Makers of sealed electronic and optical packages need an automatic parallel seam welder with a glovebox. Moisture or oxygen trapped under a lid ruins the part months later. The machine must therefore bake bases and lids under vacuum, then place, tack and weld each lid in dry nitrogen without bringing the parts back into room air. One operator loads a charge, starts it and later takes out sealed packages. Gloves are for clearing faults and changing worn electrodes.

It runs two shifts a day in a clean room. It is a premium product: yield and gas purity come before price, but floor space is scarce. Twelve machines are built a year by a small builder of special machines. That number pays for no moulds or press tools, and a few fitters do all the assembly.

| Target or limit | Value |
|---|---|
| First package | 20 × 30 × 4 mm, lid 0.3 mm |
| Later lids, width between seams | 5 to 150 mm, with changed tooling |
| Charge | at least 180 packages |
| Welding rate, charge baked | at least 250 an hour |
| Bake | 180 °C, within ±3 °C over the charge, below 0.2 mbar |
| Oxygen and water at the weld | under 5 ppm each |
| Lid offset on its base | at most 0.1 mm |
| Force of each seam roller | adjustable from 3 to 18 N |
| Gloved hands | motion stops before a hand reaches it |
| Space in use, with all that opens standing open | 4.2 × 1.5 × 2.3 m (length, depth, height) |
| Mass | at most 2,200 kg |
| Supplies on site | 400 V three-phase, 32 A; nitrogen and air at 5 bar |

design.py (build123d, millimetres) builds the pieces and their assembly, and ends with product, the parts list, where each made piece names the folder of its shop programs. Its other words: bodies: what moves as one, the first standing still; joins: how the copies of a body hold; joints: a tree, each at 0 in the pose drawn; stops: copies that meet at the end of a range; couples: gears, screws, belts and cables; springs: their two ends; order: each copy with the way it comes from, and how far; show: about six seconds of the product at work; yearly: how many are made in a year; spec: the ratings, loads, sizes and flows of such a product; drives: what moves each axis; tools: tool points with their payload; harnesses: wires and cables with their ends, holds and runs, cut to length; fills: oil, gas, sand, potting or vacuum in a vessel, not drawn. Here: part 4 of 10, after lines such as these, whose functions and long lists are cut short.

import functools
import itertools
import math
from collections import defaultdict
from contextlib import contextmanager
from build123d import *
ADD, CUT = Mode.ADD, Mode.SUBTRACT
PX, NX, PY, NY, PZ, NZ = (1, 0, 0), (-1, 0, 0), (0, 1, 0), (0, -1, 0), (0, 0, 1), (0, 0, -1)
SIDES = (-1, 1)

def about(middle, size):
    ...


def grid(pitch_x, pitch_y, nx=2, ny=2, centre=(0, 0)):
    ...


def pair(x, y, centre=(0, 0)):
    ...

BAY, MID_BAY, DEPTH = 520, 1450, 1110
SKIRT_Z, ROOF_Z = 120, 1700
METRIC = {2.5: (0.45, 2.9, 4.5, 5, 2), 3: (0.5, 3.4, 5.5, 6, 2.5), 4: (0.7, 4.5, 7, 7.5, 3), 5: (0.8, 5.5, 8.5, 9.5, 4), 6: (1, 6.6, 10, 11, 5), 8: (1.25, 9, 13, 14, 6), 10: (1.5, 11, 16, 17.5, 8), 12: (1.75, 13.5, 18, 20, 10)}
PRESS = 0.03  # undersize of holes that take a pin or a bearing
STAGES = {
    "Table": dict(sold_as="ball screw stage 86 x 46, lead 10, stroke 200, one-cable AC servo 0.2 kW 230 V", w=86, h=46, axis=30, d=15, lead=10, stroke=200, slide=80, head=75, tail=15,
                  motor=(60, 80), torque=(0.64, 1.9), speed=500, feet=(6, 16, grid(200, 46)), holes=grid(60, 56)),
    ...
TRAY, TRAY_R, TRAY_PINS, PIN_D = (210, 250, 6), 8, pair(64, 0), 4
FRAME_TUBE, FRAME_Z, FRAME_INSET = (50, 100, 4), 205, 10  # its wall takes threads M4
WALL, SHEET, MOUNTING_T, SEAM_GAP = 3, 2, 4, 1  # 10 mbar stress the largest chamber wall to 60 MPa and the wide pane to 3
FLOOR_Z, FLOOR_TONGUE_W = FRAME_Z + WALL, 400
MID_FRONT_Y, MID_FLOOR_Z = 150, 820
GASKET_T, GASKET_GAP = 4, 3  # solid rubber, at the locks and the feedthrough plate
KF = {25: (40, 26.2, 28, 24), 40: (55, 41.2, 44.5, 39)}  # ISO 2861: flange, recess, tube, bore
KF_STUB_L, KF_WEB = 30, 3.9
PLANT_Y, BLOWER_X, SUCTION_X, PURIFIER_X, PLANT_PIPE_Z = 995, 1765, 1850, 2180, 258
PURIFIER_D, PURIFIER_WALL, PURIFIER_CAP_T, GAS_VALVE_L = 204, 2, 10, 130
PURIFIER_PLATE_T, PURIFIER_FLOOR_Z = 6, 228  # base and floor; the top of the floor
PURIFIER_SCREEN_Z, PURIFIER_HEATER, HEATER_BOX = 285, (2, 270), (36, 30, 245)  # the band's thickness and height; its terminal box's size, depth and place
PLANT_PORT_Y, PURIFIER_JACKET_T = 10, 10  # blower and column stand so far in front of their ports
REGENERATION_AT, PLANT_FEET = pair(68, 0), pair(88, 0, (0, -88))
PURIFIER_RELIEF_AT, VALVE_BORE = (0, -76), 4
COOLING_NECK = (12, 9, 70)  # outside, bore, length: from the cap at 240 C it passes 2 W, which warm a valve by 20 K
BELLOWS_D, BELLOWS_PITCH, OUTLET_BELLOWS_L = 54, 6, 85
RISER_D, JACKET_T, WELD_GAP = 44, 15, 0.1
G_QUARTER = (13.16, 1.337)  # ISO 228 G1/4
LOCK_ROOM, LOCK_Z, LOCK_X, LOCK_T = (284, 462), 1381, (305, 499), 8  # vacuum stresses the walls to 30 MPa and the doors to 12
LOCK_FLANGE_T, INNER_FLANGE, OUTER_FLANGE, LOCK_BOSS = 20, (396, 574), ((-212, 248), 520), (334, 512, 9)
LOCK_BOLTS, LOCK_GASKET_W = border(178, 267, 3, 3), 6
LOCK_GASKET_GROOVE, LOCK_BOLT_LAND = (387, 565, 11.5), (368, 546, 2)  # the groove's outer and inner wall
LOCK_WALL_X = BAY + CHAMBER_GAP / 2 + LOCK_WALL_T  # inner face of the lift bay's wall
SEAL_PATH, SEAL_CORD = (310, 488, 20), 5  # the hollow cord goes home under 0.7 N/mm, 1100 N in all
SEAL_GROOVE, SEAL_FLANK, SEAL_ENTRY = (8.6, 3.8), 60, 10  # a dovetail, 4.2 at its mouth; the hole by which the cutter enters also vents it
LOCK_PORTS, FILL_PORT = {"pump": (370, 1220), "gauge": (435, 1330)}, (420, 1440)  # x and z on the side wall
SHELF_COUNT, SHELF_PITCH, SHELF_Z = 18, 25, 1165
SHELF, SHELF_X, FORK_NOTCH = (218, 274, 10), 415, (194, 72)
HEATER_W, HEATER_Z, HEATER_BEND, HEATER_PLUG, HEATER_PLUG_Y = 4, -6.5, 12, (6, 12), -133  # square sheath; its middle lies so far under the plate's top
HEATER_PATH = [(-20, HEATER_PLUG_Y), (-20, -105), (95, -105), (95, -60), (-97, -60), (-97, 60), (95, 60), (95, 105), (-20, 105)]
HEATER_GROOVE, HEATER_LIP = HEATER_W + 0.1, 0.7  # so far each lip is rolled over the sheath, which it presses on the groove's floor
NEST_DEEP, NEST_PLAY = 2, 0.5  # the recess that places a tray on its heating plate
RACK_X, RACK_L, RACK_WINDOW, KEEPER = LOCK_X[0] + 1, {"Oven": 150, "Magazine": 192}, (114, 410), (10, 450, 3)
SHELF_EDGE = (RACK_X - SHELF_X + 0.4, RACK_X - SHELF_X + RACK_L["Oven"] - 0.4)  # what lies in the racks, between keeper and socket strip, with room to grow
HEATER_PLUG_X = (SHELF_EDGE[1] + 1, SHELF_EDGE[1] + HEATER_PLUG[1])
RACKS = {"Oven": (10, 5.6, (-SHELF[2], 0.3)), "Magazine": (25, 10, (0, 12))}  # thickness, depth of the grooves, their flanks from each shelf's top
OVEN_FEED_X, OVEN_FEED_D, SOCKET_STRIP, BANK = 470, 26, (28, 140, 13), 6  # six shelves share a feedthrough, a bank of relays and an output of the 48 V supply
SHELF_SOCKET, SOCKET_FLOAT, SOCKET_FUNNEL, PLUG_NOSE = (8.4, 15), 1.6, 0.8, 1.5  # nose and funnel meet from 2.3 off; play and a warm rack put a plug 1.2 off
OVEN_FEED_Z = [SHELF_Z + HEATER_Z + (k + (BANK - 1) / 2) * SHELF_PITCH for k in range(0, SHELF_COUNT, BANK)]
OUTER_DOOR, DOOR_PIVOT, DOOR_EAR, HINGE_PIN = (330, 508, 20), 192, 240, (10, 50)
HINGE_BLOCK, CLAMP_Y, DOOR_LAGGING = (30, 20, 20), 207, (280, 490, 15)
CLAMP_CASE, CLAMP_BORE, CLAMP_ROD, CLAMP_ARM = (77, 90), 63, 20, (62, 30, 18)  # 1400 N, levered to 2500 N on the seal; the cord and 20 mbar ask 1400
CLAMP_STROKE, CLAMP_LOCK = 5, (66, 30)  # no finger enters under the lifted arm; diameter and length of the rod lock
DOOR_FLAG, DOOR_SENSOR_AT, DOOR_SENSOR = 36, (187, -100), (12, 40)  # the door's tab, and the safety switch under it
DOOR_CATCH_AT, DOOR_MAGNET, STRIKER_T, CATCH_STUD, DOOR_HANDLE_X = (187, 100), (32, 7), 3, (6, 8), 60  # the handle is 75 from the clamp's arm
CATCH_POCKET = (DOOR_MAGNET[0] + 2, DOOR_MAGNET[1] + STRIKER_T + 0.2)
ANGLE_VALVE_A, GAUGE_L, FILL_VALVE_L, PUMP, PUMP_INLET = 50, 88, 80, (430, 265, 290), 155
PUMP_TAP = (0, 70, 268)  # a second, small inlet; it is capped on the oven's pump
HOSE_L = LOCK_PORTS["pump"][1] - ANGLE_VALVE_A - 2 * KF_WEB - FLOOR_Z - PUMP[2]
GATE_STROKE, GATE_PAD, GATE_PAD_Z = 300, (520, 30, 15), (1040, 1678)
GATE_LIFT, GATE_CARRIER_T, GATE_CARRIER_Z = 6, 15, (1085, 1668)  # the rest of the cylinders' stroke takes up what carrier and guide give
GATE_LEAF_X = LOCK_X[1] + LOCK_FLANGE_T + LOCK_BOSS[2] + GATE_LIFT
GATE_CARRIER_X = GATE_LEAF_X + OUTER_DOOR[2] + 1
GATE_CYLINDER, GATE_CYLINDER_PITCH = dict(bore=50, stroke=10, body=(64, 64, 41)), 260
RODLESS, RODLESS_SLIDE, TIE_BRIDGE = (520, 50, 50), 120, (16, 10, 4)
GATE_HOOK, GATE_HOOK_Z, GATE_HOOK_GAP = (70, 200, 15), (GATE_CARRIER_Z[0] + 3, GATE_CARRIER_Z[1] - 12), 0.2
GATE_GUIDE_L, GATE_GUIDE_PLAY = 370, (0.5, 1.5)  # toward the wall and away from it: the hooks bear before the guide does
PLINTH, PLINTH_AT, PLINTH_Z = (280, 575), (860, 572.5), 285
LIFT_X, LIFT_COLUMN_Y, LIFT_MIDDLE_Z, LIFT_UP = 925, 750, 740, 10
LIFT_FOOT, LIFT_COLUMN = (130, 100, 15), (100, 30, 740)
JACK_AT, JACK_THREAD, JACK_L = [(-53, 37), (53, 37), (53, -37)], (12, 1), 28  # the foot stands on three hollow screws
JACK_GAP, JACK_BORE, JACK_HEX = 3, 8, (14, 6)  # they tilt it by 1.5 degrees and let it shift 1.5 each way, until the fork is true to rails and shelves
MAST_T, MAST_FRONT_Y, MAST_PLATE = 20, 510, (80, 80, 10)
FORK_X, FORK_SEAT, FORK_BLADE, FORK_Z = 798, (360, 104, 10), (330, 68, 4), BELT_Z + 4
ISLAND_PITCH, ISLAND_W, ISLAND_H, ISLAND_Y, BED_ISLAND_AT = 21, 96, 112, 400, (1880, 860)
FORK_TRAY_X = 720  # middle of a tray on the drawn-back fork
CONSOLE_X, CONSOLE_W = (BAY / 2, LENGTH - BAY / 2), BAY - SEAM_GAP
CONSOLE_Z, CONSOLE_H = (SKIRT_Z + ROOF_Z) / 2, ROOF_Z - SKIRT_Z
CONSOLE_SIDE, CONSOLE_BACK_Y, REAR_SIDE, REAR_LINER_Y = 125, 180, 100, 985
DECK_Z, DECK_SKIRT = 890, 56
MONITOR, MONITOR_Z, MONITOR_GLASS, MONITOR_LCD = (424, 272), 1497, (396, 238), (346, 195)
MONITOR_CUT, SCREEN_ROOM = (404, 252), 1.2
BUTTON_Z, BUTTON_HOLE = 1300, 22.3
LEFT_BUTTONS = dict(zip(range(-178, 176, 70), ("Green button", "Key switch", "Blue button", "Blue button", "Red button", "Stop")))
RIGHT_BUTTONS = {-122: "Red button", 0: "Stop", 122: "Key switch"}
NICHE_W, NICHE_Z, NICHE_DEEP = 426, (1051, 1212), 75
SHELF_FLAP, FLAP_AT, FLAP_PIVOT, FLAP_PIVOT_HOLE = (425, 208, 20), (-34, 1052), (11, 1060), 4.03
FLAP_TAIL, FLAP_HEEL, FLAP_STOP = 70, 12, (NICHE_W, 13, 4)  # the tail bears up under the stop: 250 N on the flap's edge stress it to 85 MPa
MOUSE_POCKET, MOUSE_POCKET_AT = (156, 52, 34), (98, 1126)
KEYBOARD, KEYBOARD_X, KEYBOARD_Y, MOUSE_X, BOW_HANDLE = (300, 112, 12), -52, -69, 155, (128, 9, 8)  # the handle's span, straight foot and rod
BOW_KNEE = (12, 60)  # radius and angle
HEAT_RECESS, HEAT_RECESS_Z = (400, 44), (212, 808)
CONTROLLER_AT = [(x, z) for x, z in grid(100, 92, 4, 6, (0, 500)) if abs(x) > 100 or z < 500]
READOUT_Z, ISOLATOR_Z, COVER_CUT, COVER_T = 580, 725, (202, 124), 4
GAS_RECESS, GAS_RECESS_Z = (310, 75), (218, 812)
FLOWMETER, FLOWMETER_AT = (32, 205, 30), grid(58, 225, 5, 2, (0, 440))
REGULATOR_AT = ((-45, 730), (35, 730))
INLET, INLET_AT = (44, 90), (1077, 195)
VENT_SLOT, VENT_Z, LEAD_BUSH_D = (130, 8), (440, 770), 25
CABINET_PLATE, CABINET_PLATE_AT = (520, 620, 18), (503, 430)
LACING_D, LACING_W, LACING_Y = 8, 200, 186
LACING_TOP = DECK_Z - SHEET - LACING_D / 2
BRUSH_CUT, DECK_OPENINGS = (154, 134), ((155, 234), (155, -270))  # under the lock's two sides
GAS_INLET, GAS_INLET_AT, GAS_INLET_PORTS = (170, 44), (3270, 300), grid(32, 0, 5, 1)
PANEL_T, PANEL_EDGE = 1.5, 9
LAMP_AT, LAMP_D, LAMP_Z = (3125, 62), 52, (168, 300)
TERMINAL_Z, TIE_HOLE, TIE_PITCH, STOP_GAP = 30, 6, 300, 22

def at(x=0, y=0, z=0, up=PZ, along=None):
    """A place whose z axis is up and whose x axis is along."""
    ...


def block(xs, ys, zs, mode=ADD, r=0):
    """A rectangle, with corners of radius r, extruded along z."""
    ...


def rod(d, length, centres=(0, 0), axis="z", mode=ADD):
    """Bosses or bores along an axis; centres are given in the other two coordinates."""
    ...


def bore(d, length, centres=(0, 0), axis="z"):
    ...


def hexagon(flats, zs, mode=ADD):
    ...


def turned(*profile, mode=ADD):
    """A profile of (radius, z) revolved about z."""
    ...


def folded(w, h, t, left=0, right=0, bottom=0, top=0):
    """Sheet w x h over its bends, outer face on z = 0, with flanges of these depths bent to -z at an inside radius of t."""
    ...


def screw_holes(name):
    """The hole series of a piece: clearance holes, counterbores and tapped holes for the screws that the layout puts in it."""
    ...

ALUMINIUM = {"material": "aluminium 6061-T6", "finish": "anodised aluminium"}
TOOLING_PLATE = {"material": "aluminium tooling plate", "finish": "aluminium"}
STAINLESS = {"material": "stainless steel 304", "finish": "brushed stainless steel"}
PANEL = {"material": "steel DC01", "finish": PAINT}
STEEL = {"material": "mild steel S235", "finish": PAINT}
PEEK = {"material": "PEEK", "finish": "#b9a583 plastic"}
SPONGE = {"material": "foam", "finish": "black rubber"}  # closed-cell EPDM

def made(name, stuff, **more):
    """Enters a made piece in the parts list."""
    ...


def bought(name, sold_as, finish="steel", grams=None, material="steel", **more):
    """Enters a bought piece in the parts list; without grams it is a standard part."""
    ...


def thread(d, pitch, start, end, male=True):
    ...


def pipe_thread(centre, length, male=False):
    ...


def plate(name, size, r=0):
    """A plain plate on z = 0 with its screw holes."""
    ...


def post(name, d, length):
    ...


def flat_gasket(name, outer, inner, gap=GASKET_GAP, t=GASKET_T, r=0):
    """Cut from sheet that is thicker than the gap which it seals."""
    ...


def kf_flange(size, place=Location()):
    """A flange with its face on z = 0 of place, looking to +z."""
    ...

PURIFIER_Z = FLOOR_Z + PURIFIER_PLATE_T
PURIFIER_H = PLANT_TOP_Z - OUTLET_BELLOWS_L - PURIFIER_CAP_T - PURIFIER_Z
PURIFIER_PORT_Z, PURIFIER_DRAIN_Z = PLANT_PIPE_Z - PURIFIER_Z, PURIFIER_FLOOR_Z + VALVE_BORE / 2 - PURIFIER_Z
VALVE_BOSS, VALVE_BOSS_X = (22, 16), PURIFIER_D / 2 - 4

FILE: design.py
CAP_PORTS = [*REGENERATION_AT, PURIFIER_RELIEF_AT]


@made("Purifier shell", STAINLESS)
def make_purifier_shell():
    with BuildPart() as p:
        rod(PURIFIER_D, (0, PURIFIER_H))
        bore(PURIFIER_D - 2 * PURIFIER_WALL, (0, PURIFIER_H))
        bore(KF[40][2] + WELD_GAP, (-PURIFIER_D, 0), (0, PURIFIER_PORT_Z), "x")
        bore(VALVE_BOSS[0] + WELD_GAP, (0, PURIFIER_D), (0, PURIFIER_DRAIN_Z), "x")
    return p.part


@made("Purifier screen", STAINLESS)
def make_purifier_screen():
    """Carries the bed of 2.5 mm beads over the inlet."""
    r = PURIFIER_D / 2 - PURIFIER_WALL - 0.2
    with BuildPart() as p:
        with BuildSketch():
            Circle(r)
            with Locations(*[(x, y) for x, y in grid(34, 6, 5, 29) if math.hypot(abs(x) + 15, y) < r - 5]):
                Rectangle(30, 1.5, mode=CUT)
        extrude(amount=PANEL_T)
    return p.part


@made("Purifier floor", STAINLESS)
def make_purifier_floor():
    """It lies level with the exhaust valve's bore, so the forming gas blows out the water that gathers on it."""
    with BuildPart() as p:
        rod(PURIFIER_D - 2 * PURIFIER_WALL - 0.4, (0, PURIFIER_PLATE_T))
        block((VALVE_BOSS_X - WELD_GAP, PURIFIER_D), PURIFIER_D, (0, PURIFIER_PLATE_T), CUT)
    return p.part


@bought("Outlet bellows", "hydroformed bellows 85 long, travel 7, with a KF40 flange and a weld cuff", "stainless steel", 130, "stainless steel 316L")
def make_outlet_bellows():
    """It takes up the stand's tolerance of 1 and the hot column's growth of 1.1, and is pushed down 4 to free the valve over it."""
    with BuildPart() as p:
        rod(KF[40][2], (0, OUTLET_BELLOWS_L - 8))
        for z, _ in grid(BELLOWS_PITCH, 0, 9, 1, (OUTLET_BELLOWS_L / 2 - 4, 0)):
            rod(BELLOWS_D, about(z, BELLOWS_PITCH / 2))
        bore(KF[40][3], (0, OUTLET_BELLOWS_L))
        kf_flange(40, Pos(0, 0, OUTLET_BELLOWS_L))
    return p.part


@made("Valve boss", STAINLESS, threads=[pipe_thread((0, 0), VALVE_BOSS[1])])
def make_valve_boss():
    with BuildPart() as p:
        rod(VALVE_BOSS[0], (0, VALVE_BOSS[1]))
        bore(G_QUARTER[0], (0, VALVE_BOSS[1]))
    return p.part


@bought("Purifier heater", "mica band heater 204 x 270 with clamp straps, 230 V 500 W, with thermostat and thermal fuse", "stainless steel", 1300, "stainless steel 304")
def make_purifier_heater():
    """It holds the whole wall at 250 C, and the middle of the bed follows to 200 C within four hours."""
    (t, h), (box, deep, z) = PURIFIER_HEATER, HEATER_BOX
    with BuildPart() as p:
        rod(PURIFIER_D + 2 * t, (0, h))
        block(box, (-PURIFIER_D / 2 - deep, 0), about(z, box))
        bore(PURIFIER_D, (0, h))
        block(6, (0, PURIFIER_D), (0, h), CUT)
    return p.part


@bought("Purifier jacket", "insulation blanket 10 mm, aerogel glass felt in silicone cloth, with straps and slit top flaps, 690 x 300", "#b8bcc0 paint", 600, "felt")
def make_purifier_jacket():
    """Round the band and over the cap."""
    (t, _), (box, _, z), top = PURIFIER_HEATER, HEATER_BOX, PURIFIER_Z + PURIFIER_H + PURIFIER_CAP_T - PURIFIER_SCREEN_Z
    lid = (top, top + PURIFIER_JACKET_T)
    with BuildPart() as p:
        rod(PURIFIER_D + 2 * (t + PURIFIER_JACKET_T), (0, lid[1]))
        bore(PURIFIER_D + 2 * t, (0, top))
        block(box + 2, (-PURIFIER_D, 0), about(z, box + 2), CUT)
        bore(BELLOWS_D + 2, lid, (0, PLANT_PORT_Y))
        bore(22, lid, CAP_PORTS)
    return p.part


@made("Purifier base", STAINLESS)
def make_purifier_base():
    with BuildPart() as p:
        block(PURIFIER_D + 4, PURIFIER_D + 4, (0, PURIFIER_PLATE_T), r=10)
        bore(PURIFIER_D - 30, (0, PURIFIER_PLATE_T))
        screw_holes("Purifier base")
    return p.part


@made("Purifier cap", STAINLESS, threads=[pipe_thread(centre, PURIFIER_CAP_T) for centre in CAP_PORTS])
def make_purifier_cap():
    """The bed is filled through the outlet."""
    with BuildPart() as p:
        rod(PURIFIER_D, (0, PURIFIER_CAP_T))
        bore(KF[40][3], (0, PURIFIER_CAP_T), (0, PLANT_PORT_Y))
        bore(G_QUARTER[0], (0, PURIFIER_CAP_T), CAP_PORTS)
    return p.part


PURIFIER_INLET_X = PURIFIER_X - PURIFIER_D / 2 - KF_STUB_L + 5
BLOWER_OUTLET = PURIFIER_INLET_X - GAS_VALVE_L - 2 * KF_WEB - BLOWER_X


@bought("Blower", "gas-tight circulation blower 60 m3/h, 230 V 200 W, bellows ports KF40", "#2a62b0 paint", 11000, "aluminium and steel")
def make_blower():
    """It lies on the chamber's side of both gas valves, so it sees neither steam nor vacuum."""
    top, out, suction = MID_FLOOR_Z - KF_STUB_L - KF_WEB - FLOOR_Z, PLANT_PIPE_Z - FLOOR_Z, (SUCTION_X - BLOWER_X, PLANT_PORT_Y)
    with BuildPart() as p:
        rod(190, (8, 280))
        fillet(p.edges().sort_by(Axis.Z)[-1], 30)
        block(200, 200, (0, 8), r=10)
        rod(KF[40][2], (190, top - 8), suction)
        rod(KF[40][2], (0, BLOWER_OUTLET - 8), (0, out), "x")
        for z, _ in grid(BELLOWS_PITCH, 0, 9, 1, (top - 50, 0)):  # the folds of the two bellows
            rod(BELLOWS_D, about(z, BELLOWS_PITCH / 2), suction)
        for x, _ in grid(BELLOWS_PITCH, 0, 6, 1, (BLOWER_OUTLET - 33, 0)):
            rod(BELLOWS_D, about(x, BELLOWS_PITCH / 2), (0, out), "x")
        bore(170, (20, 250))
        bore(KF[40][3], (200, top), suction)
        bore(KF[40][3], (0, BLOWER_OUTLET), (0, out), "x")
        kf_flange(40, at(*suction, top))
        kf_flange(40, at(BLOWER_OUTLET, 0, out, PX))
        screw_holes("Blower")
    return p.part


@bought("Gas valve", "in-line valve KF40, air to open, pilot 24 V", "aluminium", 900, "aluminium")
def make_gas_valve():
    with BuildPart() as p:
        rod(KF[40][2], (8, GAS_VALVE_L - 8))
        block(60, 60, about(GAS_VALVE_L / 2, 64), r=5)
        rod(56, (-100, 0), (0, GAS_VALVE_L / 2), "y")
        bore(KF[40][3], (0, GAS_VALVE_L))
        kf_flange(40, at(0, 0, GAS_VALVE_L))
        kf_flange(40, at(up=NZ))
    return p.part


# ---- Oven and exit lock
def seal_groove():
    """The dovetail in the face z = 0 of a door or a gate leaf."""
    (w, h, r), (wide, deep) = SEAL_PATH, SEAL_GROOVE
    mouth = wide - 2 * deep / math.tan(math.radians(SEAL_FLANK))
    with BuildSketch(mode=Mode.PRIVATE) as path:
        RectangleRounded(w, h, r)
    with BuildSketch(Plane.XZ) as section:
        Polygon(((w - mouth) / 2, 0), ((w + mouth) / 2, 0), ((w + wide) / 2, deep), ((w - wide) / 2, deep), align=None)
    sweep(section.sketch, path.sketch.wire(), mode=CUT)
    bore(SEAL_ENTRY, (0, deep), (0, h / 2))


@made("Inner lock flange", STAINLESS)
def make_inner_lock_flange():
    """It is bolted to the lift bay's wall metal to metal; the bolts' holes are blind, and the gasket runs outside them."""
    top = LOCK_FLANGE_T + LOCK_BOSS[2]
    with BuildPart() as p:
        block(*INNER_FLANGE, (0, LOCK_FLANGE_T + GASKET_GAP), r=10)
        block(*LOCK_GASKET_GROOVE[:2], (LOCK_FLANGE_T, top), CUT, r=LOCK_GASKET_GROOVE[2])
        block(*LOCK_BOLT_LAND[:2], (0, LOCK_FLANGE_T + GASKET_GAP), r=LOCK_BOLT_LAND[2])
        block(*LOCK_BOSS[:2], (0, top), r=10)
        block(*LOCK_ROOM, (0, top), CUT, r=5)
        screw_holes("Inner lock flange")
    return p.part


@made("Outer lock flange", STAINLESS, threads=[thread(DOOR_SENSOR[0], 1, [*DOOR_SENSOR_AT, 0], [*DOOR_SENSOR_AT, LOCK_FLANGE_T], False)])
def make_outer_lock_flange():
    with BuildPart() as p:
        block(*OUTER_FLANGE, (0, LOCK_FLANGE_T), r=10)
        block(*LOCK_ROOM, (0, LOCK_FLANGE_T), CUT, r=5)
        block((CLAMP_Y - CLAMP_ROD / 2 - 1, CLAMP_Y + CLAMP_CASE[0]), CLAMP_ROD + 2, (0, LOCK_FLANGE_T), CUT, r=CLAMP_ROD / 2)
        bore(DOOR_SENSOR[0], (0, LOCK_FLANGE_T), DOOR_SENSOR_AT)
        bore(CATCH_POCKET[0], (LOCK_FLANGE_T - CATCH_POCKET[1], LOCK_FLANGE_T), DOOR_CATCH_AT)
        screw_holes("Outer lock flange")
    return p.part


LOCK_L, LOCK_MID_X = LOCK_X[1] - LOCK_X[0], sum(LOCK_X) / 2


@made("Lock side", STAINLESS)
def make_lock_side():
    return plate("Lock side", (LOCK_L, LOCK_ROOM[1] + 2 * LOCK_T, LOCK_T))


FILL_AT = (LOCK_MID_X - FILL_PORT[0], FILL_PORT[1] - LOCK_Z)


@made("Lock port side", STAINLESS, threads=[pipe_thread(FILL_AT, LOCK_T)])
def make_lock_port_side():
    with BuildPart() as p:
        add(make_lock_side())
        bore(KF[25][3], (0, LOCK_T), [(LOCK_MID_X - x, z - LOCK_Z) for x, z in LOCK_PORTS.values()])
        bore(G_QUARTER[0], (0, LOCK_T), FILL_AT)
        screw_holes("Lock port side")
    return p.part


@made("Oven feed side", STAINLESS)
def make_oven_feed_side():
    with BuildPart() as p:
        add(make_lock_side())
        bore(OVEN_FEED_D + 0.3, (0, LOCK_T), [(OVEN_FEED_X - LOCK_MID_X, z - LOCK_Z) for z in OVEN_FEED_Z])
        screw_holes("Oven feed side")
    return p.part


@bought("Oven feedthrough", "weld-in vacuum feedthrough, 12 pins 7 A 60 V and six type K pairs, with a strip of six floating ceramic blind-mate sockets, 250 C", "stainless steel", 290, "stainless steel 304")
def make_oven_feedthrough():
    """A shelf plugs itself in as it slides home: each socket stands on its spring leads in a pocket, and the plug's nose steers it."""
    (w, h, t), (d, length), r = SOCKET_STRIP, SHELF_SOCKET, HEATER_PLUG[0] / 2 + 0.02
    level, pocket = -LOCK_ROOM[0] / 2 - LOCK_T - HEATER_PLUG_Y, d + 2 * SOCKET_FLOAT
    with BuildPart() as socket:
        turned((r + SOCKET_FUNNEL, 0), (d / 2, 0), (d / 2, length), (1.5, length), (1.5, w - 1), (0, w - 1), (0, length - 2), (r, length - 2), (r, 2 * SOCKET_FUNNEL))
    with BuildPart() as p:
        block(w, h, (-LOCK_T - t, -LOCK_T))
        chamfer(p.edges().filter_by(Axis.Y).group_by(Axis.Z)[0], 1.4)
        rod(OVEN_FEED_D, (-LOCK_T, 30))
        for y, _ in grid(SHELF_PITCH, 0, BANK, 1):
            block((-w / 2, w / 2 - 3), about(y, pocket), about(level, pocket), CUT)
            add(at(1 - w / 2, y, level, PX) * socket.part)
    return p.part


@bought("Oven jacket", "insulation blanket 15 mm, glass felt in silicone cloth, with straps, 1620 x 190", "#b8bcc0 paint", 740, "felt")
def make_oven_jacket():
    """Round the four walls; the origin is the oven's middle."""
    w, h = (s + 2 * LOCK_T for s in LOCK_ROOM)
    with BuildPart() as p:
        block(LOCK_L - 4, w + 2 * JACKET_T, h + 2 * JACKET_T)
        fillet(p.edges().filter_by(Axis.X), JACKET_T)
        block(LOCK_L, w, h, CUT)
        bore(46, (0, w), [(x - LOCK_MID_X, z - LOCK_Z) for x, z in (*LOCK_PORTS.values(), FILL_PORT)], "y")
        bore(OVEN_FEED_D + 10, (-w, 0), [(OVEN_FEED_X - LOCK_MID_X, z - LOCK_Z) for z in OVEN_FEED_Z], "y")
    return p.part


@made("Lock top", STAINLESS)
def make_lock_top():
    return plate("Lock top", (LOCK_L, LOCK_ROOM[0], LOCK_T))


def rack_plugs(kind, lands=(1, 8, 15)):
    """Places for plug welds or screws, on the lands between the grooves."""
    land = SHELF_Z - LOCK_Z + (sum(RACKS[kind][2]) + SHELF_PITCH) / 2
    return [(side * (RACK_L[kind] + RACK_WINDOW[0]) / 4, land + k * SHELF_PITCH) for k in lands for side in SIDES]


def rack(kind, high):
    """A comb on the lock's wall, with a window over the ports."""
    t, groove_deep, groove = RACKS[kind]
    with BuildPart() as p:
        block(RACK_L[kind], high, (0, t))
        with BuildSketch(Plane.XY.offset(t)):
            with Locations(*[(0, SHELF_Z + k * SHELF_PITCH - LOCK_Z + sum(groove) / 2) for k in range(SHELF_COUNT)]):
                Rectangle(RACK_L[kind], groove[1] - groove[0])
        extrude(amount=-groove_deep, mode=CUT)
        block(*RACK_WINDOW, (0, t), CUT, r=10)
        if kind == "Magazine":
            bore(6.6, (0, t), rack_plugs(kind))
        screw_holes(f"{kind} rack")
    return p.part


@made("Oven rack", PEEK)
def make_oven_rack():
    """The thermal break: both racks pass 1 W/K, so that walls and flanges stay near 55 C in a bake. It is screwed at mid height and grows both ways."""
    return rack("Oven", LOCK_ROOM[1] - 3)


@made("Magazine rack", STAINLESS)
def make_magazine_rack():
    return rack("Magazine", LOCK_ROOM[1])

def heater_track(wide, zs, mode=ADD, start=HEATER_PLUG_X[0]):
    """From the plug through both wings of a heating plate."""
    with BuildSketch(Plane.XY.offset(zs[0])) as track:
        with BuildLine():
            FilletPolyline((start, HEATER_PLUG_Y), *HEATER_PATH, radius=HEATER_BEND)
        trace(line_width=wide)
        with Locations(HEATER_PATH[-1]):
            Circle(wide / 2)
    extrude(track.sketch, amount=zs[1] - zs[0], dir=PZ, mode=mode)


def heating_plate_blank():
    with BuildPart() as p:
        block((0, SHELF[0] / 2), LOCK_ROOM[0] - 2 * SOCKET_STRIP[2] - 4, (-SHELF[2], 0))
        block(SHELF_EDGE, SHELF[1], (-SHELF[2], 0))
        fillet(p.edges().filter_by(Axis.Z).group_by(Axis.X)[1].sort_by(Axis.Y)[1:3], 4.5)
        block(about(FORK_TRAY_X - STAGES["Fork"]["stroke"] - SHELF_X, TRAY[0] + 2 * NEST_PLAY), TRAY[1] + 2 * NEST_PLAY, (-NEST_DEEP, 0), CUT, r=TRAY_R + NEST_PLAY)
        block((SHELF[0] / 2 - FORK_NOTCH[0], SHELF[0]), FORK_NOTCH[1], (-SHELF[2], 0), CUT, r=8)
        heater_track(HEATER_GROOVE, (-SHELF[2], HEATER_Z + HEATER_W / 2), CUT)
    return p.part


@made("Heating plate", {"material": "aluminium 6061-T6", "finish": "aluminium"}, set=True)
def make_heating_plate():
    """Once the heater is laid in, a roller stakes both lips of the groove over it."""
    groove, under, sheath = HEATER_GROOVE, -SHELF[2], HEATER_Z - HEATER_W / 2
    rolled = (under + sheath) / 2
    with BuildPart() as p:
        add(heating_plate_blank())
        heater_track(groove, (rolled, sheath), start=SHELF_EDGE[1])
        heater_track(groove - 2 * HEATER_LIP, (rolled, sheath), CUT)
        heater_track(groove + 2 * HEATER_LIP, (under, rolled), CUT)
    return p.part


@made("Shelf keeper", PEEK)
def make_shelf_keeper():
    return plate("Shelf keeper", KEEPER)


@bought("Shelf heater", "mineral-insulated heater 48 V 250 W in a welded sheath 4 x 4, with type K thermocouple, thermal fuse and four-pole ceramic plug with a guide cone", "stainless steel", 100, "stainless steel 304")
def make_shelf_heater():
    """Staked into its groove, without adhesive. At 48 V nothing glows over at any pressure, and the shelves are safe to touch."""
    with BuildPart() as p:
        heater_track(HEATER_W, about(HEATER_Z, HEATER_W))
        rod(HEATER_PLUG[0], (HEATER_PLUG_X[0], HEATER_PLUG_X[1] - 2 * PLUG_NOSE), (HEATER_PLUG_Y, HEATER_Z), "x")
        with Locations(at(HEATER_PLUG_X[1] - PLUG_NOSE, HEATER_PLUG_Y, HEATER_Z, PX)):
            Cone(HEATER_PLUG[0] / 2, HEATER_PLUG[0] / 2 - PLUG_NOSE, 2 * PLUG_NOSE)
    return p.part


@bought("Door seal", "hollow O-ring FKM 480 x 5, wall 1", "black rubber", 36, "rubber FKM")
def make_door_seal():
    """Pushed through the dovetail's mouth, whose lips hold it all round. Its bore isn't drawn"""
    w, h, r = SEAL_PATH
    with BuildPart() as p:
        with BuildSketch(mode=Mode.PRIVATE) as path:
            RectangleRounded(w, h, r)
        with BuildSketch(Plane.XZ):
            with Locations((w / 2, 0)):
                Circle(SEAL_CORD / 2)
        sweep(path=path.sketch.wire())
    return p.part


@made("Lock gasket", {"material": "silicone", "finish": "#b5502e rubber"})
def make_lock_gasket():
    *outer, r = LOCK_GASKET_GROOVE
    return flat_gasket("Lock gasket", outer, [s - 2 * LOCK_GASKET_W for s in outer], r=r)


@made("Outer door", TOOLING_PLATE)
def make_outer_door():
    """The ear's square corner meets the flange when the door stands at a right angle."""
    w, h, t = OUTER_DOOR
    with BuildPart() as p:
        block(w, h, (0, t), r=12)
        block((-DOOR_PIVOT - t / 2, 0), DOOR_EAR, (0, t))
        fillet(p.edges().filter_by(Axis.Z).group_by(Axis.X)[1].sort_by(Axis.Y)[1:3], 3.2)
        fillet(p.edges().filter_by(Axis.Y).group_by(Axis.X)[0].sort_by(Axis.Z)[0], t / 2)
        for x, y in (DOOR_SENSOR_AT, DOOR_CATCH_AT):
            block((0, x + DOOR_FLAG / 2), about(y, DOOR_FLAG), (0, t), r=6)
            fillet([edge for edge in p.edges().filter_by(Axis.Z) if abs(edge.center().X - w / 2) < 0.1 and abs(edge.center().Y - y) < DOOR_FLAG], 3.2)
        seal_groove()
        for side in SIDES:
            bore(HINGE_PIN[0], (side * (DOOR_EAR - HINGE_PIN[1] - 4) / 2, side * DOOR_EAR / 2), (-DOOR_PIVOT, t / 2), "y")
        screw_holes("Outer door")
    return p.part


@made("Door lagging", {"material": "phenolic laminate", "finish": "#6b4a2f plastic"})
def make_door_lagging():
    """Keeps hands off the oven's hot door; the handle's screws end in it, so no metal leads the heat out."""
    return plate("Door lagging", DOOR_LAGGING, 12)


@made("Hinge block", STAINLESS)
def make_hinge_block():
    """It holds the door's hinge side down on the seal."""
    with BuildPart() as p:
        block(*HINGE_BLOCK[:2], (0, HINGE_BLOCK[2]))
        bore(HINGE_PIN[0] + 0.1, HINGE_BLOCK[1], (0, OUTER_DOOR[2] / 2), "y")
    return p.part


@bought("Hinge pin", "half-length grooved pin ISO 8745, 10 x 50, A1", "stainless steel", 31, "stainless steel 303")
def make_hinge_pin():
    d, length = HINGE_PIN
    with BuildPart() as p:
        rod(d, (0, length))
        chamfer(p.edges().filter_by(GeomType.CIRCLE), 0.8)
        rod(d + 0.04, (1, length / 2))  # the ridges of its three grooves
    return p.part


@bought("Door handle", "bridge handle, holes 120 apart", "black plastic", 70, "bakelite")
def make_door_handle():
    with BuildPart() as p:
        block(22, 140, (0, 42), r=8)
        block(22, 96, (0, 28), CUT)
        screw_holes("Door handle")
    return p.part


def catch_disc(t):
    """It has a stud on its back, and two holes in its face for a pin spanner."""
    with BuildPart() as p:
        rod(DOOR_MAGNET[0], (0, t))
        rod(CATCH_STUD[0], (-CATCH_STUD[1], 0))
        bore(3, (t - 2, t), pair(9, 0))
    return p.part


CATCH_THREAD = [thread(CATCH_STUD[0], METRIC[CATCH_STUD[0]][0], [0, 0, 0], [0, 0, -CATCH_STUD[1]])]


@bought("Door magnet", "pot magnet SmCo 32 x 7 with stud M6, 350 N, to 200 C", "nickel", 42, threads=CATCH_THREAD)
def make_door_magnet():
    """It keeps a door that is pushed to within 2 of the flange: there it pulls with some 90 N, and the seal pushes back with 55."""
    return catch_disc(DOOR_MAGNET[1])


@bought("Door striker", "magnet striker disc 32 x 3 with stud M6", "stainless steel", 20, "stainless steel 430", threads=CATCH_THREAD)
def make_door_striker():
    return catch_disc(STRIKER_T)


SWING_CLAMP = "air swing clamp cylinder 63, 1400 N, 90 degrees, clamping stroke 5, with spring-applied rod lock, 5/2 valve 24 V 1 W and reed switch"


@bought("Door clamp case", SWING_CLAMP, "aluminium", 1150, "aluminium")
def make_door_clamp_case():
    """Only air frees the lock at its rear end, so the door stays on its seal when air or power fails."""
    square, length = CLAMP_CASE
    with BuildPart() as p:
        block(square, square, (-length, 0), r=6)
        rod(CLAMP_LOCK[0], (-length - CLAMP_LOCK[1], -length))
        bore(CLAMP_ROD + 0.1, (-30, 0))
        bore(CLAMP_BORE, (-40.05, -29.95))
        screw_holes("Door clamp case")
    return p.part


@bought("Door clamp arm", SWING_CLAMP, "blackened steel", 650)
def make_door_clamp_arm():
    (reach, wide, thick), under = CLAMP_ARM, LOCK_FLANGE_T + OUTER_DOOR[2] + 0.05
    with BuildPart() as p:
        for z, inset in ((under, 10), (under + CLAMP_STROKE, 0)):  # its clamping stroke after the swing is drawn as a ramp
            with BuildSketch(Plane.XY.offset(z)):
                with Locations((wide / 4 - reach / 2, 0)):
                    Rectangle(reach + wide / 2 - 2 * inset, wide - 2 * inset)
        loft(ruled=True)
        block((-reach, wide / 2), wide, (under + CLAMP_STROKE, under + thick))
        rod(CLAMP_BORE - 0.1, (-40, -30))
        rod(CLAMP_ROD, (-30, under + thick))
    return p.part


@bought("Lock door switch", "inductive safety switch M12 x 1 with lock nut, two channels, 24 V 1 W, to 110 C", "stainless steel", 40, "stainless steel 304", threads=[thread(DOOR_SENSOR[0], 1, [0, 0, 0], [0, 0, LOCK_FLANGE_T - 1])])
def make_lock_door_switch():
    d, length = DOOR_SENSOR
    with BuildPart() as p:
        rod(d, (-length, LOCK_FLANGE_T - 1))
        hexagon(17, (-4, 0))
    return p.part


# ---- Vacuum line
@bought("Vacuum pump", "dry scroll vacuum pump 17 m3/h on rubber feet, KF25, 230 V 300 W", "#d5d2c6 paint", 26800, "aluminium and steel")
def make_vacuum_pump():
    length, width, high = PUMP
    with BuildPart() as p:
        rod(width - 25, (-60, PUMP_INLET), (0, 132), "y")
        fillet(p.edges().filter_by(GeomType.CIRCLE), 25)
        rod(170, (PUMP_INLET - length, 0), (0, 132), "y")
        for _, z in grid(0, 14, 1, 9, (0, 132)):  # grille of the cowl
            block(130, (PUMP_INLET - 4, PUMP_INLET), about(z, 7), CUT)
        rod(32, (-width / 2 - 40, 0), (20, 132), "x")  # exhaust silencer
        block(110, (-230, -100), (200, 250), r=8)
        block(150, (-170, 85), (8, 70), r=10)
        block(210, (-170, 85), (0, 8), r=10)
        rod(KF[25][2], (240, high - 8))
        rod(16, (240, PUMP_TAP[2]), PUMP_TAP[:2])
        bore(7, (194, PUMP_TAP[2]), PUMP_TAP[:2])
        bore(8, (0, PUMP_TAP[1]), (0, 200), "y")
        bore(KF[25][3], (180, high))
        kf_flange(25, at(0, 0, high))
        screw_holes("Vacuum pump")
    return p.part


@bought("Vacuum hose", "corrugated stainless hose KF25, 664 long", "stainless steel", 330, "stainless steel 304", flexible=True)
def make_vacuum_hose():
    with BuildPart() as p:
        rod(KF[25][2], (8, HOSE_L - 8))
        rod(33, (25, HOSE_L - 25))
        bore(KF[25][3], (0, HOSE_L))
        bore(32.2, (27, HOSE_L - 27))
        kf_flange(25, at(0, 0, HOSE_L))
        kf_flange(25, at(up=NZ))
    return p.part


@bought("Pump valve", "angle valve KF25, air to open, pilot 24 V", "aluminium", 450, "aluminium")
def make_pump_valve():
    a = ANGLE_VALVE_A
    with BuildPart() as p:
        block(43, (-24, 117), about(a, 43))
        rod(KF[25][2], (8, a))
        rod(KF[25][2], (8 - a, 0), (0, a), "y")
        block(30, 30, about(a, 30), CUT)
        bore(KF[25][3], (0, a))
        bore(KF[25][3], (-a, 0), (0, a), "y")
        kf_flange(25, at(up=NZ))
        kf_flange(25, at(0, -a, a, NY))
    return p.part


@bought("Vacuum gauge", "Pirani gauge head KF25, 24 V 1 W", "#30343a plastic", 114, "aluminium")
def make_vacuum_gauge():
    with BuildPart() as p:
        rod(KF[25][2], (8, 30))
        block(33, 33, (25, GAUGE_L), r=4)
        bore(KF[25][3], (0, 40))
        kf_flange(25, at(up=NZ))
    return p.part


def solenoid_valve():
    with BuildPart() as p:
        rod(G_QUARTER[0], (-8, 0))
        hexagon(19, (0, 20))
        block(28, 28, (20, 44), r=3)
        rod(30, (44, FILL_VALVE_L))
        bore(4, (-8, 34))
        bore(4, (-14, 0), (0, 32), "y")
    return p.part


@bought("Fill valve", "vacuum-tight solenoid valve G1/4 with relief at 20 mbar, 24 V 5 W", "stainless steel", 260, "stainless steel 304", threads=[pipe_thread((0, 0), -8, True)])
def make_fill_valve():
    return solenoid_valve()


def cooling_neck():
    """A thin tube between a valve and the hot vessel that it is screwed into."""
    outside, inside, length = COOLING_NECK
    rod(G_QUARTER[0], (-8, 0))
    hexagon(17, (0, 7))
    rod(outside, (0, length))
    bore(inside, (7, length))
    bore(VALVE_BORE, (-8, length))


@bought("Regeneration valve", "solenoid valve with FKM seat on a cooling neck 70 long, G1/4, 24 V 5 W", "stainless steel", 300, "stainless steel 304", threads=[pipe_thread((0, 0), -8, True)])
def make_regeneration_valve():
    with BuildPart() as p:
        add(Pos(0, 0, COOLING_NECK[2]) * solenoid_valve())
        cooling_neck()
    return p.part


@bought("Purifier relief valve", "vacuum-tight spring relief valve, opens at 0.3 bar, FKM seat, on a cooling neck 70 long, G1/4", "stainless steel", 150, "stainless steel 304", threads=[pipe_thread((0, 0), -8, True)])
def make_purifier_relief_valve():
    """It passes 1.5 g of steam a second into a line of its own; the band can boil off 0.22."""
    z = COOLING_NECK[2]
    with BuildPart() as p:
        hexagon(19, (z, z + 40))
        cooling_neck()
        bore(VALVE_BORE, (z, z + 22))
        bore(VALVE_BORE, (-10, 0), (0, z + 20), "y")
    return p.part


# ---- Inner gate
@made("Gate pad", STAINLESS)
def make_gate_pad():
    return plate("Gate pad", GATE_PAD)


@made("Gate hook", STAINLESS)
def make_gate_hook():
    """Each end of the shut gate's carrier runs in behind such a finger, which leads the sealing force into the wall beside the lock's bolts, past rodless cylinder and guide."""
    (out, foot, t), throat = GATE_HOOK, -RODLESS_SLIDE / 2 - 5
    face = GATE_CARRIER_X + GATE_CARRIER_T + GATE_HOOK_GAP - LOCK_WALL_X
    with BuildPart() as p:
        with BuildSketch() as outline:
            Polygon((0, -foot), (12, -foot), (out, -foot / 2), (out, 22), (face + 3, 22), (face, 10), (face, throat), (0, throat), align=None)
            fillet(outline.vertices().sort_by_distance((face, throat, 0))[0], 4)
        extrude(amount=t)
    return p.part


@made("Gate leaf", TOOLING_PLATE, threads=[thread(10, 1.5, [0, y, OUTER_DOOR[2]], [0, y, OUTER_DOOR[2] - 12], False) for _, y in pair(0, GATE_CYLINDER_PITCH / 2)])
def make_gate_leaf():
    w, h, t = OUTER_DOOR
    with BuildPart() as p:
        block(w, h, (0, t), r=12)
        seal_groove()
        bore(10, (t - 12, t), pair(0, GATE_CYLINDER_PITCH / 2))  # M10, blind
        bore(8.5, (t - 15, t), pair(0, GATE_CYLINDER_PITCH / 2))
    return p.part


@made("Gate carrier", STAINLESS)
def make_gate_carrier():
    with BuildPart() as p:
        block(RODLESS_SLIDE, tuple(z - LOCK_Z for z in GATE_CARRIER_Z), (0, GATE_CARRIER_T))
        bore(22, (0, GATE_CARRIER_T), pair(0, GATE_CYLINDER_PITCH / 2))
        screw_holes("Gate carrier")
    return p.part


@made("Gate guide", {"material": "acetal (POM)", "finish": "white plastic"})
def make_gate_guide():
    """It only keeps the travelling carrier upright."""
    slot = GATE_CARRIER_X - LOCK_WALL_X - GATE_PAD[2]
    with BuildPart() as p:
        block(GATE_GUIDE_L, (-22, 8), (0, 50))
        block(GATE_GUIDE_L, (-22, GATE_CARRIER_Z[1] + 2 - GATE_PAD_Z[1]), (slot - GATE_GUIDE_PLAY[0], slot + GATE_CARRIER_T + GATE_GUIDE_PLAY[1]), CUT)
        screw_holes("Gate guide")
    return p.part


RODLESS_UNIT = "guided rodless air cylinder 25 x 300 with cushions, two reed switches and a tie bridge"


@bought("Gate slide case", RODLESS_UNIT, "aluminium", 2200, "aluminium")
def make_gate_slide_case():
    length, w, h = RODLESS
    with BuildPart() as p:
        block(length, (-w / 2, w / 2 + 12), (0, h))
        block(GATE_STROKE + RODLESS_SLIDE, (w / 2, w), (0, h), CUT)
        block(GATE_STROKE + RODLESS_SLIDE, (0, w), about(h / 2, 8.1), CUT)
        bore(25, GATE_STROKE + RODLESS_SLIDE, (0, h / 2), "x")
        block(*TIE_BRIDGE[:2], (h, h + TIE_BRIDGE[2]))
        block(TIE_HOLE, TIE_BRIDGE[1], (h, h + 2.5), CUT)
        screw_holes("Gate slide case")
    return p.part


@bought("Gate slide carriage", RODLESS_UNIT, "blackened steel", 600, "aluminium")
def make_gate_slide_carriage():
    _, w, h = RODLESS
    lug = GATE_CARRIER_X - LOCK_WALL_X - GATE_PAD[2]
    with BuildPart() as p:
        rod(24.9, RODLESS_SLIDE, (0, h / 2), "x")
        block(RODLESS_SLIDE, (0, w / 2 + 1), about(h / 2, 8))
        block(RODLESS_SLIDE, (w / 2 + 0.05, w / 2 + 20), (2, h - 2))
        block(RODLESS_SLIDE, (w / 2 + 20, w / 2 + 50), (lug - 12, lug))
        screw_holes("Gate slide carriage")
    return p.part


GATE_UNIT = "compact air cylinder, bore 50, stroke 10, rod end M10, with reed switches for seated and lifted"


@bought("Gate cylinder case", GATE_UNIT, "aluminium", 330, "aluminium")
def make_gate_cylinder_case():
    w, d, h = GATE_CYLINDER["body"]
    with BuildPart() as p:
        block(w, d, (0, h), r=6)
        bore(GATE_CYLINDER["bore"], (8, 18 + GATE_CYLINDER["stroke"]))
        bore(20.1, (8, h))
        screw_holes("Gate cylinder case")
    return p.part


GATE_ROD_Z = GATE_CYLINDER["body"][2] + GATE_CARRIER_T + GATE_CARRIER_X - GATE_LEAF_X - OUTER_DOOR[2]


@bought("Gate cylinder rod", GATE_UNIT, "bright steel", 150, threads=[thread(10, 1.5, [0, 0, GATE_ROD_Z], [0, 0, GATE_ROD_Z + 10])])
def make_gate_cylinder_rod():
    with BuildPart() as p:
        rod(GATE_CYLINDER["bore"] - 0.1, (8, 18))
        rod(20, (8, GATE_ROD_Z))
        rod(10, (8, GATE_ROD_Z + 10))
    return p.part


# ---- Lift and fork
@made("Lift plinth", STAINLESS)
def make_lift_plinth():
    with BuildPart() as p:
        folded(*PLINTH, 5, *[PLINTH_Z - FLOOR_Z] * 4)
        screw_holes("Lift plinth")
    return p.part


@made("Lift foot", ALUMINIUM, threads=[thread(*JACK_THREAD, [x, y, 0], [x, y, LIFT_FOOT[2]], False) for x, y in JACK_AT])
def make_lift_foot():
    with BuildPart() as p:
        block(*LIFT_FOOT[:2], (0, LIFT_FOOT[2]), r=6)
        bore(JACK_THREAD[0], (0, LIFT_FOOT[2]), JACK_AT)  # M12 x 1
        screw_holes("Lift foot")
    return p.part


@bought("Levelling jack", "hollow adjusting sleeve M12 x 1 x 28, bore 8, with locking patch, A2", "stainless steel", 16, "stainless steel 303", threads=[thread(*JACK_THREAD, [0, 0, 0], [0, 0, JACK_L - JACK_HEX[1]])])
def make_levelling_jack():
    """The bolt through it clamps it on the plinth, and so keeps both its height and its place."""
    with BuildPart() as p:
        rod(JACK_THREAD[0], (0, JACK_L))
        hexagon(JACK_HEX[0], (JACK_L - JACK_HEX[1], JACK_L))
        bore(JACK_BORE, (0, JACK_L))
    return p.part


@made("Lift column", ALUMINIUM)
def make_lift_column():
    return plate("Lift column", LIFT_COLUMN)


MAST_Y = (MAST_FRONT_Y, LIFT_COLUMN_Y - STAGES["Lift"]["h"] - MAST_PLATE[2])
MAST_Z = (LIFT_MIDDLE_Z + LIFT_UP - STAGES["Lift"]["stroke"] / 2 - MAST_PLATE[0] / 2, FORK_Z - FORK_BLADE[2] - STAGES["Fork"]["h"] - FORK_SEAT[2])


@made("Mast plate", ALUMINIUM)
def make_mast_plate():
    return plate("Mast plate", MAST_PLATE, 4)


@made("Mast", ALUMINIUM)
def make_mast():
    wide, high = MAST_Y[1] - MAST_Y[0], MAST_Z[1] - MAST_Z[0]
    with BuildPart() as p:
        block(MAST_T, wide, (0, high))
        bore(100, MAST_T, grid(0, 140, 1, 3, (0, high / 2 + 20)), "x")
        screw_holes("Mast")
    return p.part


@made("Fork seat", ALUMINIUM)
def make_fork_seat():
    return plate("Fork seat", FORK_SEAT, 4)


@made("Fork blade", STAINLESS)
def make_fork_blade():
    """The origin is the middle of the tray that it carries."""
    length, w, t = FORK_BLADE
    with BuildPart() as p:
        block((-80, length - 80), w, (-t, 0), r=8)
        bore(PIN_D - PRESS, (-t, 0), TRAY_PINS)
        screw_holes("Fork blade")
    return p.part


def valve_island(name, valves):
    """Its hoses leave toward -x."""
    with BuildPart() as p:
        block(70, valves * ISLAND_PITCH + 36, (0, 8), r=4)
        block(50, valves * ISLAND_PITCH, (0, 60))
        for _, y in grid(0, ISLAND_PITCH, 1, valves):
            block(ISLAND_W, about(y, ISLAND_PITCH - 2), (60, ISLAND_H), r=3)
        screw_holes(name)
    return p.part


@bought("Valve island", "fieldbus valve island, four 5/2 solenoid valves, two with pilot-operated check valves, and 8 inputs, 24 V 6 W", "black plastic", 700, "aluminium")
def make_valve_island():
    """When its supply is emptied the gate stops, and the check valves keep a seated leaf on its seal."""
    return valve_island("Valve island", 4)


@bought("Bed valve island", "fieldbus valve island, five 5/2 solenoid valves, two with pilot-operated check valves, an ejector with vacuum switch and 16 inputs, 24 V 8 W", "black plastic", 1000, "aluminium")
def make_bed_valve_island():
    """When its supply is emptied shutters and tack electrodes lose their force."""
    return valve_island("Bed valve island", 6)


# ---- Consoles
def cut_out(size, middle=(0, 0)):
    block(about(middle[0], size[0]), about(middle[1], size[1]), (-SHEET, 0), CUT)


def cut_between(w, zs):
    cut_out((w, zs[1] - zs[0]), (0, sum(zs) / 2 - CONSOLE_Z))


def upright_panel(depth, inner):
    """A full-height panel; the flange on the inner side stops over the frame."""
    folded(CONSOLE_W, CONSOLE_H, SHEET, left=depth, right=depth, top=depth)
    block((inner * CONSOLE_W / 4, inner * CONSOLE_W), (-CONSOLE_H, FLOOR_Z - CONSOLE_Z), (-depth, 1 - FRAME_INSET), CUT)


def console(name, inner, buttons, recess, recess_z):
    with BuildPart() as p:
        upright_panel(CONSOLE_SIDE, inner)
        cut_out(MONITOR_CUT, (0, MONITOR_Z - CONSOLE_Z))
        bore(BUTTON_HOLE, (-SHEET, 0), [(x, BUTTON_Z - CONSOLE_Z) for x in buttons])
        cut_between(NICHE_W, NICHE_Z)
        cut_between(recess[0], recess_z)
        if inner < 0:
            bore(20.5, about(CONSOLE_H / 2, 10), (LAMP_AT[0] - CONSOLE_X[1], -LAMP_AT[1]), "y")
        screw_holes(name)
    return p.part


@made("Left console", PANEL)
def make_left_console():
    return console("Left console", 1, LEFT_BUTTONS, HEAT_RECESS, HEAT_RECESS_Z)


@made("Right console", PANEL)
def make_right_console():
    return console("Right console", -1, RIGHT_BUTTONS, GAS_RECESS, GAS_RECESS_Z)


@made("Console back", PANEL)
def make_console_back():
    lap = CONSOLE_BACK_Y - CONSOLE_SIDE + 20
    with BuildPart() as p:
        folded(CONSOLE_W - 2 * SHEET - 1, ROOF_Z - SHEET - DECK_Z, SHEET, left=lap, right=lap, top=lap, bottom=40)
        screw_holes("Console back")
    return p.part


def pump_vents():
    """Air comes in below and leaves above: with the walls it carries off 380 W at a rise of 17 K"""
    with BuildSketch() as slots:
        with Locations(*[(0, z - CONSOLE_Z) for z in VENT_Z]), GridLocations(VENT_SLOT[0] + 20, 2 * VENT_SLOT[1], 3, 12):
            SlotOverall(*VENT_SLOT)
    extrude(slots.sketch, amount=-SHEET, mode=CUT)


@made("Left rear panel", PANEL)
def make_left_rear_panel():
    with BuildPart() as p:
        upright_panel(REAR_SIDE, -1)
        pump_vents()
        block(about(CONSOLE_W / 2, 10), about(INLET_AT[1] - CONSOLE_Z, INLET[1] - 12), about(INLET_AT[0] - DEPTH, INLET[0] - 12), CUT)
    return p.part


@made("Right rear panel", PANEL)
def make_right_rear_panel():
    with BuildPart() as p:
        upright_panel(REAR_SIDE, 1)
        pump_vents()
        cut_out((GAS_INLET[0] - 12, GAS_INLET[1] - 12), (CONSOLE_X[1] - GAS_INLET_AT[0], GAS_INLET_AT[1] - CONSOLE_Z))
    return p.part


@made("Rear liner", PANEL)
def make_rear_liner():
    edge = DEPTH - REAR_SIDE - REAR_LINER_Y
    with BuildPart() as p:
        folded(CONSOLE_W, ROOF_Z - DECK_Z, SHEET, left=edge, right=edge, top=edge)
    return p.part


DECK_Y = (CONSOLE_SIDE + DEPTH - REAR_SIDE) / 2


@made("Deck", PANEL)
def make_deck():
    with BuildPart() as p:
        folded(CONSOLE_W, DEPTH - REAR_SIDE - CONSOLE_SIDE, SHEET, left=DECK_SKIRT, right=DECK_SKIRT)
        for middle in DECK_OPENINGS:
            cut_out(BRUSH_CUT, middle)
        screw_holes("Deck")
    return p.part


@made("Cabinet plate", PANEL)
def make_cabinet_plate():
    """Carries the relays or the manifolds and the rising looms"""
    w, h, deep = CABINET_PLATE
    with BuildPart() as p:
        folded(w, h, MOUNTING_T, left=deep, right=deep)
        screw_holes("Cabinet plate")
    return p.part


LACING_HALF = ((20, LACING_D / 2), (LACING_W / 2, LACING_D / 2), (LACING_W / 2, LACING_TOP - FLOOR_Z))
LACING_CORNERS = [*((-x, z) for x, z in LACING_HALF), *reversed(LACING_HALF)]


@made("Lacing bar", STEEL)
def make_lacing_bar():
    """A hoop behind the instruments, to which their looms are tied"""
    with BuildPart() as p:
        with BuildLine(Plane.XZ):
            FilletPolyline(*LACING_CORNERS, radius=2 * LACING_D)
        with BuildSketch(Plane.YZ.offset(LACING_CORNERS[0][0])):
            with Locations((0, LACING_D / 2)):
                Circle(LACING_D / 2)
        sweep()
    return p.part


def recess_box(w, zs, deep):
    """A tray behind an opening; it looks into the machine, so that its hollow side shows."""
    folded(w + 2 * SHEET, zs[1] - zs[0] + 2 * SHEET, SHEET, *[deep] * 4)


NICHE_BOX_Z = (FLAP_PIVOT[1] - FLAP_TAIL, NICHE_Z[1])  # the flap's tail swings down into it


@made("Keyboard niche", PANEL)
def make_keyboard_niche():
    with BuildPart() as p:
        recess_box(NICHE_W, NICHE_BOX_Z, NICHE_DEEP)
        bore(LEAD_BUSH_D, (-SHEET, 0), (-MOUSE_POCKET_AT[0], MOUSE_POCKET_AT[1] - sum(NICHE_BOX_Z) / 2))  # for the leads
        screw_holes("Keyboard niche")
    return p.part


@made("Mouse pocket", {"material": "steel DC01", "finish": "#cfd0cc paint"})
def make_mouse_pocket():
    w, h, deep = MOUSE_POCKET
    with BuildPart() as p:
        folded(w, h, PANEL_T, left=deep, right=deep, bottom=deep)
    return p.part


@made("Heater panel", PANEL)
def make_heater_panel():
    middle = sum(HEAT_RECESS_Z) / 2
    with BuildPart() as p:
        recess_box(HEAT_RECESS[0], HEAT_RECESS_Z, HEAT_RECESS[1])
        with BuildSketch():
            with Locations(*[(x, z - middle) for x, z in CONTROLLER_AT]):
                Rectangle(45, 45)  # IEC 61554
        extrude(amount=-SHEET, mode=CUT)
        cut_out((92, 92), (0, READOUT_Z - middle))
        cut_out((66, 66), (0, ISOLATOR_Z - middle))
        block((-185, 15), about(HEAT_RECESS_Z[0] - middle, 10), (-38, -24), CUT)  # air slot
        screw_holes("Heater panel")
    return p.part


@made("Heater panel cover", {"material": "acrylic", "finish": "clear"})
def make_heater_panel_cover():
    with BuildPart() as p:
        block(HEAT_RECESS[0] - 2, HEAT_RECESS_Z[1] - HEAT_RECESS_Z[0] - 2, (-COVER_T, 0), r=3)
        block(COVER_CUT[0], about(ISOLATOR_Z - 5 - sum(HEAT_RECESS_Z) / 2, COVER_CUT[1]), (-COVER_T, 0), CUT, r=5)
        screw_holes("Heater panel cover")
    return p.part


@made("Cover spacer", STEEL)
def make_cover_spacer():
    return post("Cover spacer", 12, HEAT_RECESS[1] - COVER_T)


@made("Gas panel", PANEL)
def make_gas_panel():
    middle = sum(GAS_RECESS_Z) / 2
    with BuildPart() as p:
        recess_box(GAS_RECESS[0], GAS_RECESS_Z, GAS_RECESS[1])
        bore(12.2, (-SHEET, 0), [p for x, z in FLOWMETER_AT for p in pair(0, 80, (x, z - middle))])
        bore(30.2, (-SHEET, 0), [(-x, z - middle) for x, z in REGULATOR_AT])
    return p.part


@made("Keyboard flap", PANEL)
def make_keyboard_flap():
    """A tray that is open upward; z = 0 is its underside."""
    w, d, h = SHELF_FLAP
    with BuildPart() as p:
        folded(w, d, SHEET, left=h, right=h, bottom=FLAP_HEEL, top=h)
        block(w, (-d / 2, FLAP_STOP[1] - d / 2), (-h, -FLAP_HEEL), CUT)
        bore(FLAP_PIVOT_HOLE, w, (FLAP_AT[0] - FLAP_PIVOT[0], FLAP_AT[1] - FLAP_PIVOT[1]), "x")
        screw_holes("Keyboard flap")
    return p.part


@made("Flap stop", STEEL)
def make_flap_stop():
    return plate("Flap stop", FLAP_STOP, SHEET)


@made("Flap mat", SPONGE)
def make_flap_mat():
    w, d, h = SHELF_FLAP
    with BuildPart() as p:
        block(w - 8, (FLAP_TAIL + 2 - d / 2, d / 2 - 4), (-h - SHEET, -SHEET), r=3)
        bore(20, (-2 * h, 0), pair(BOW_HANDLE[0] / 2, 0, (0, d / 2 - 27)))
    return p.part


BOW_R = BOW_KNEE[0] + (BOW_HANDLE[0] / 2 - BOW_KNEE[0]) / math.cos(math.radians(BOW_KNEE[1]))
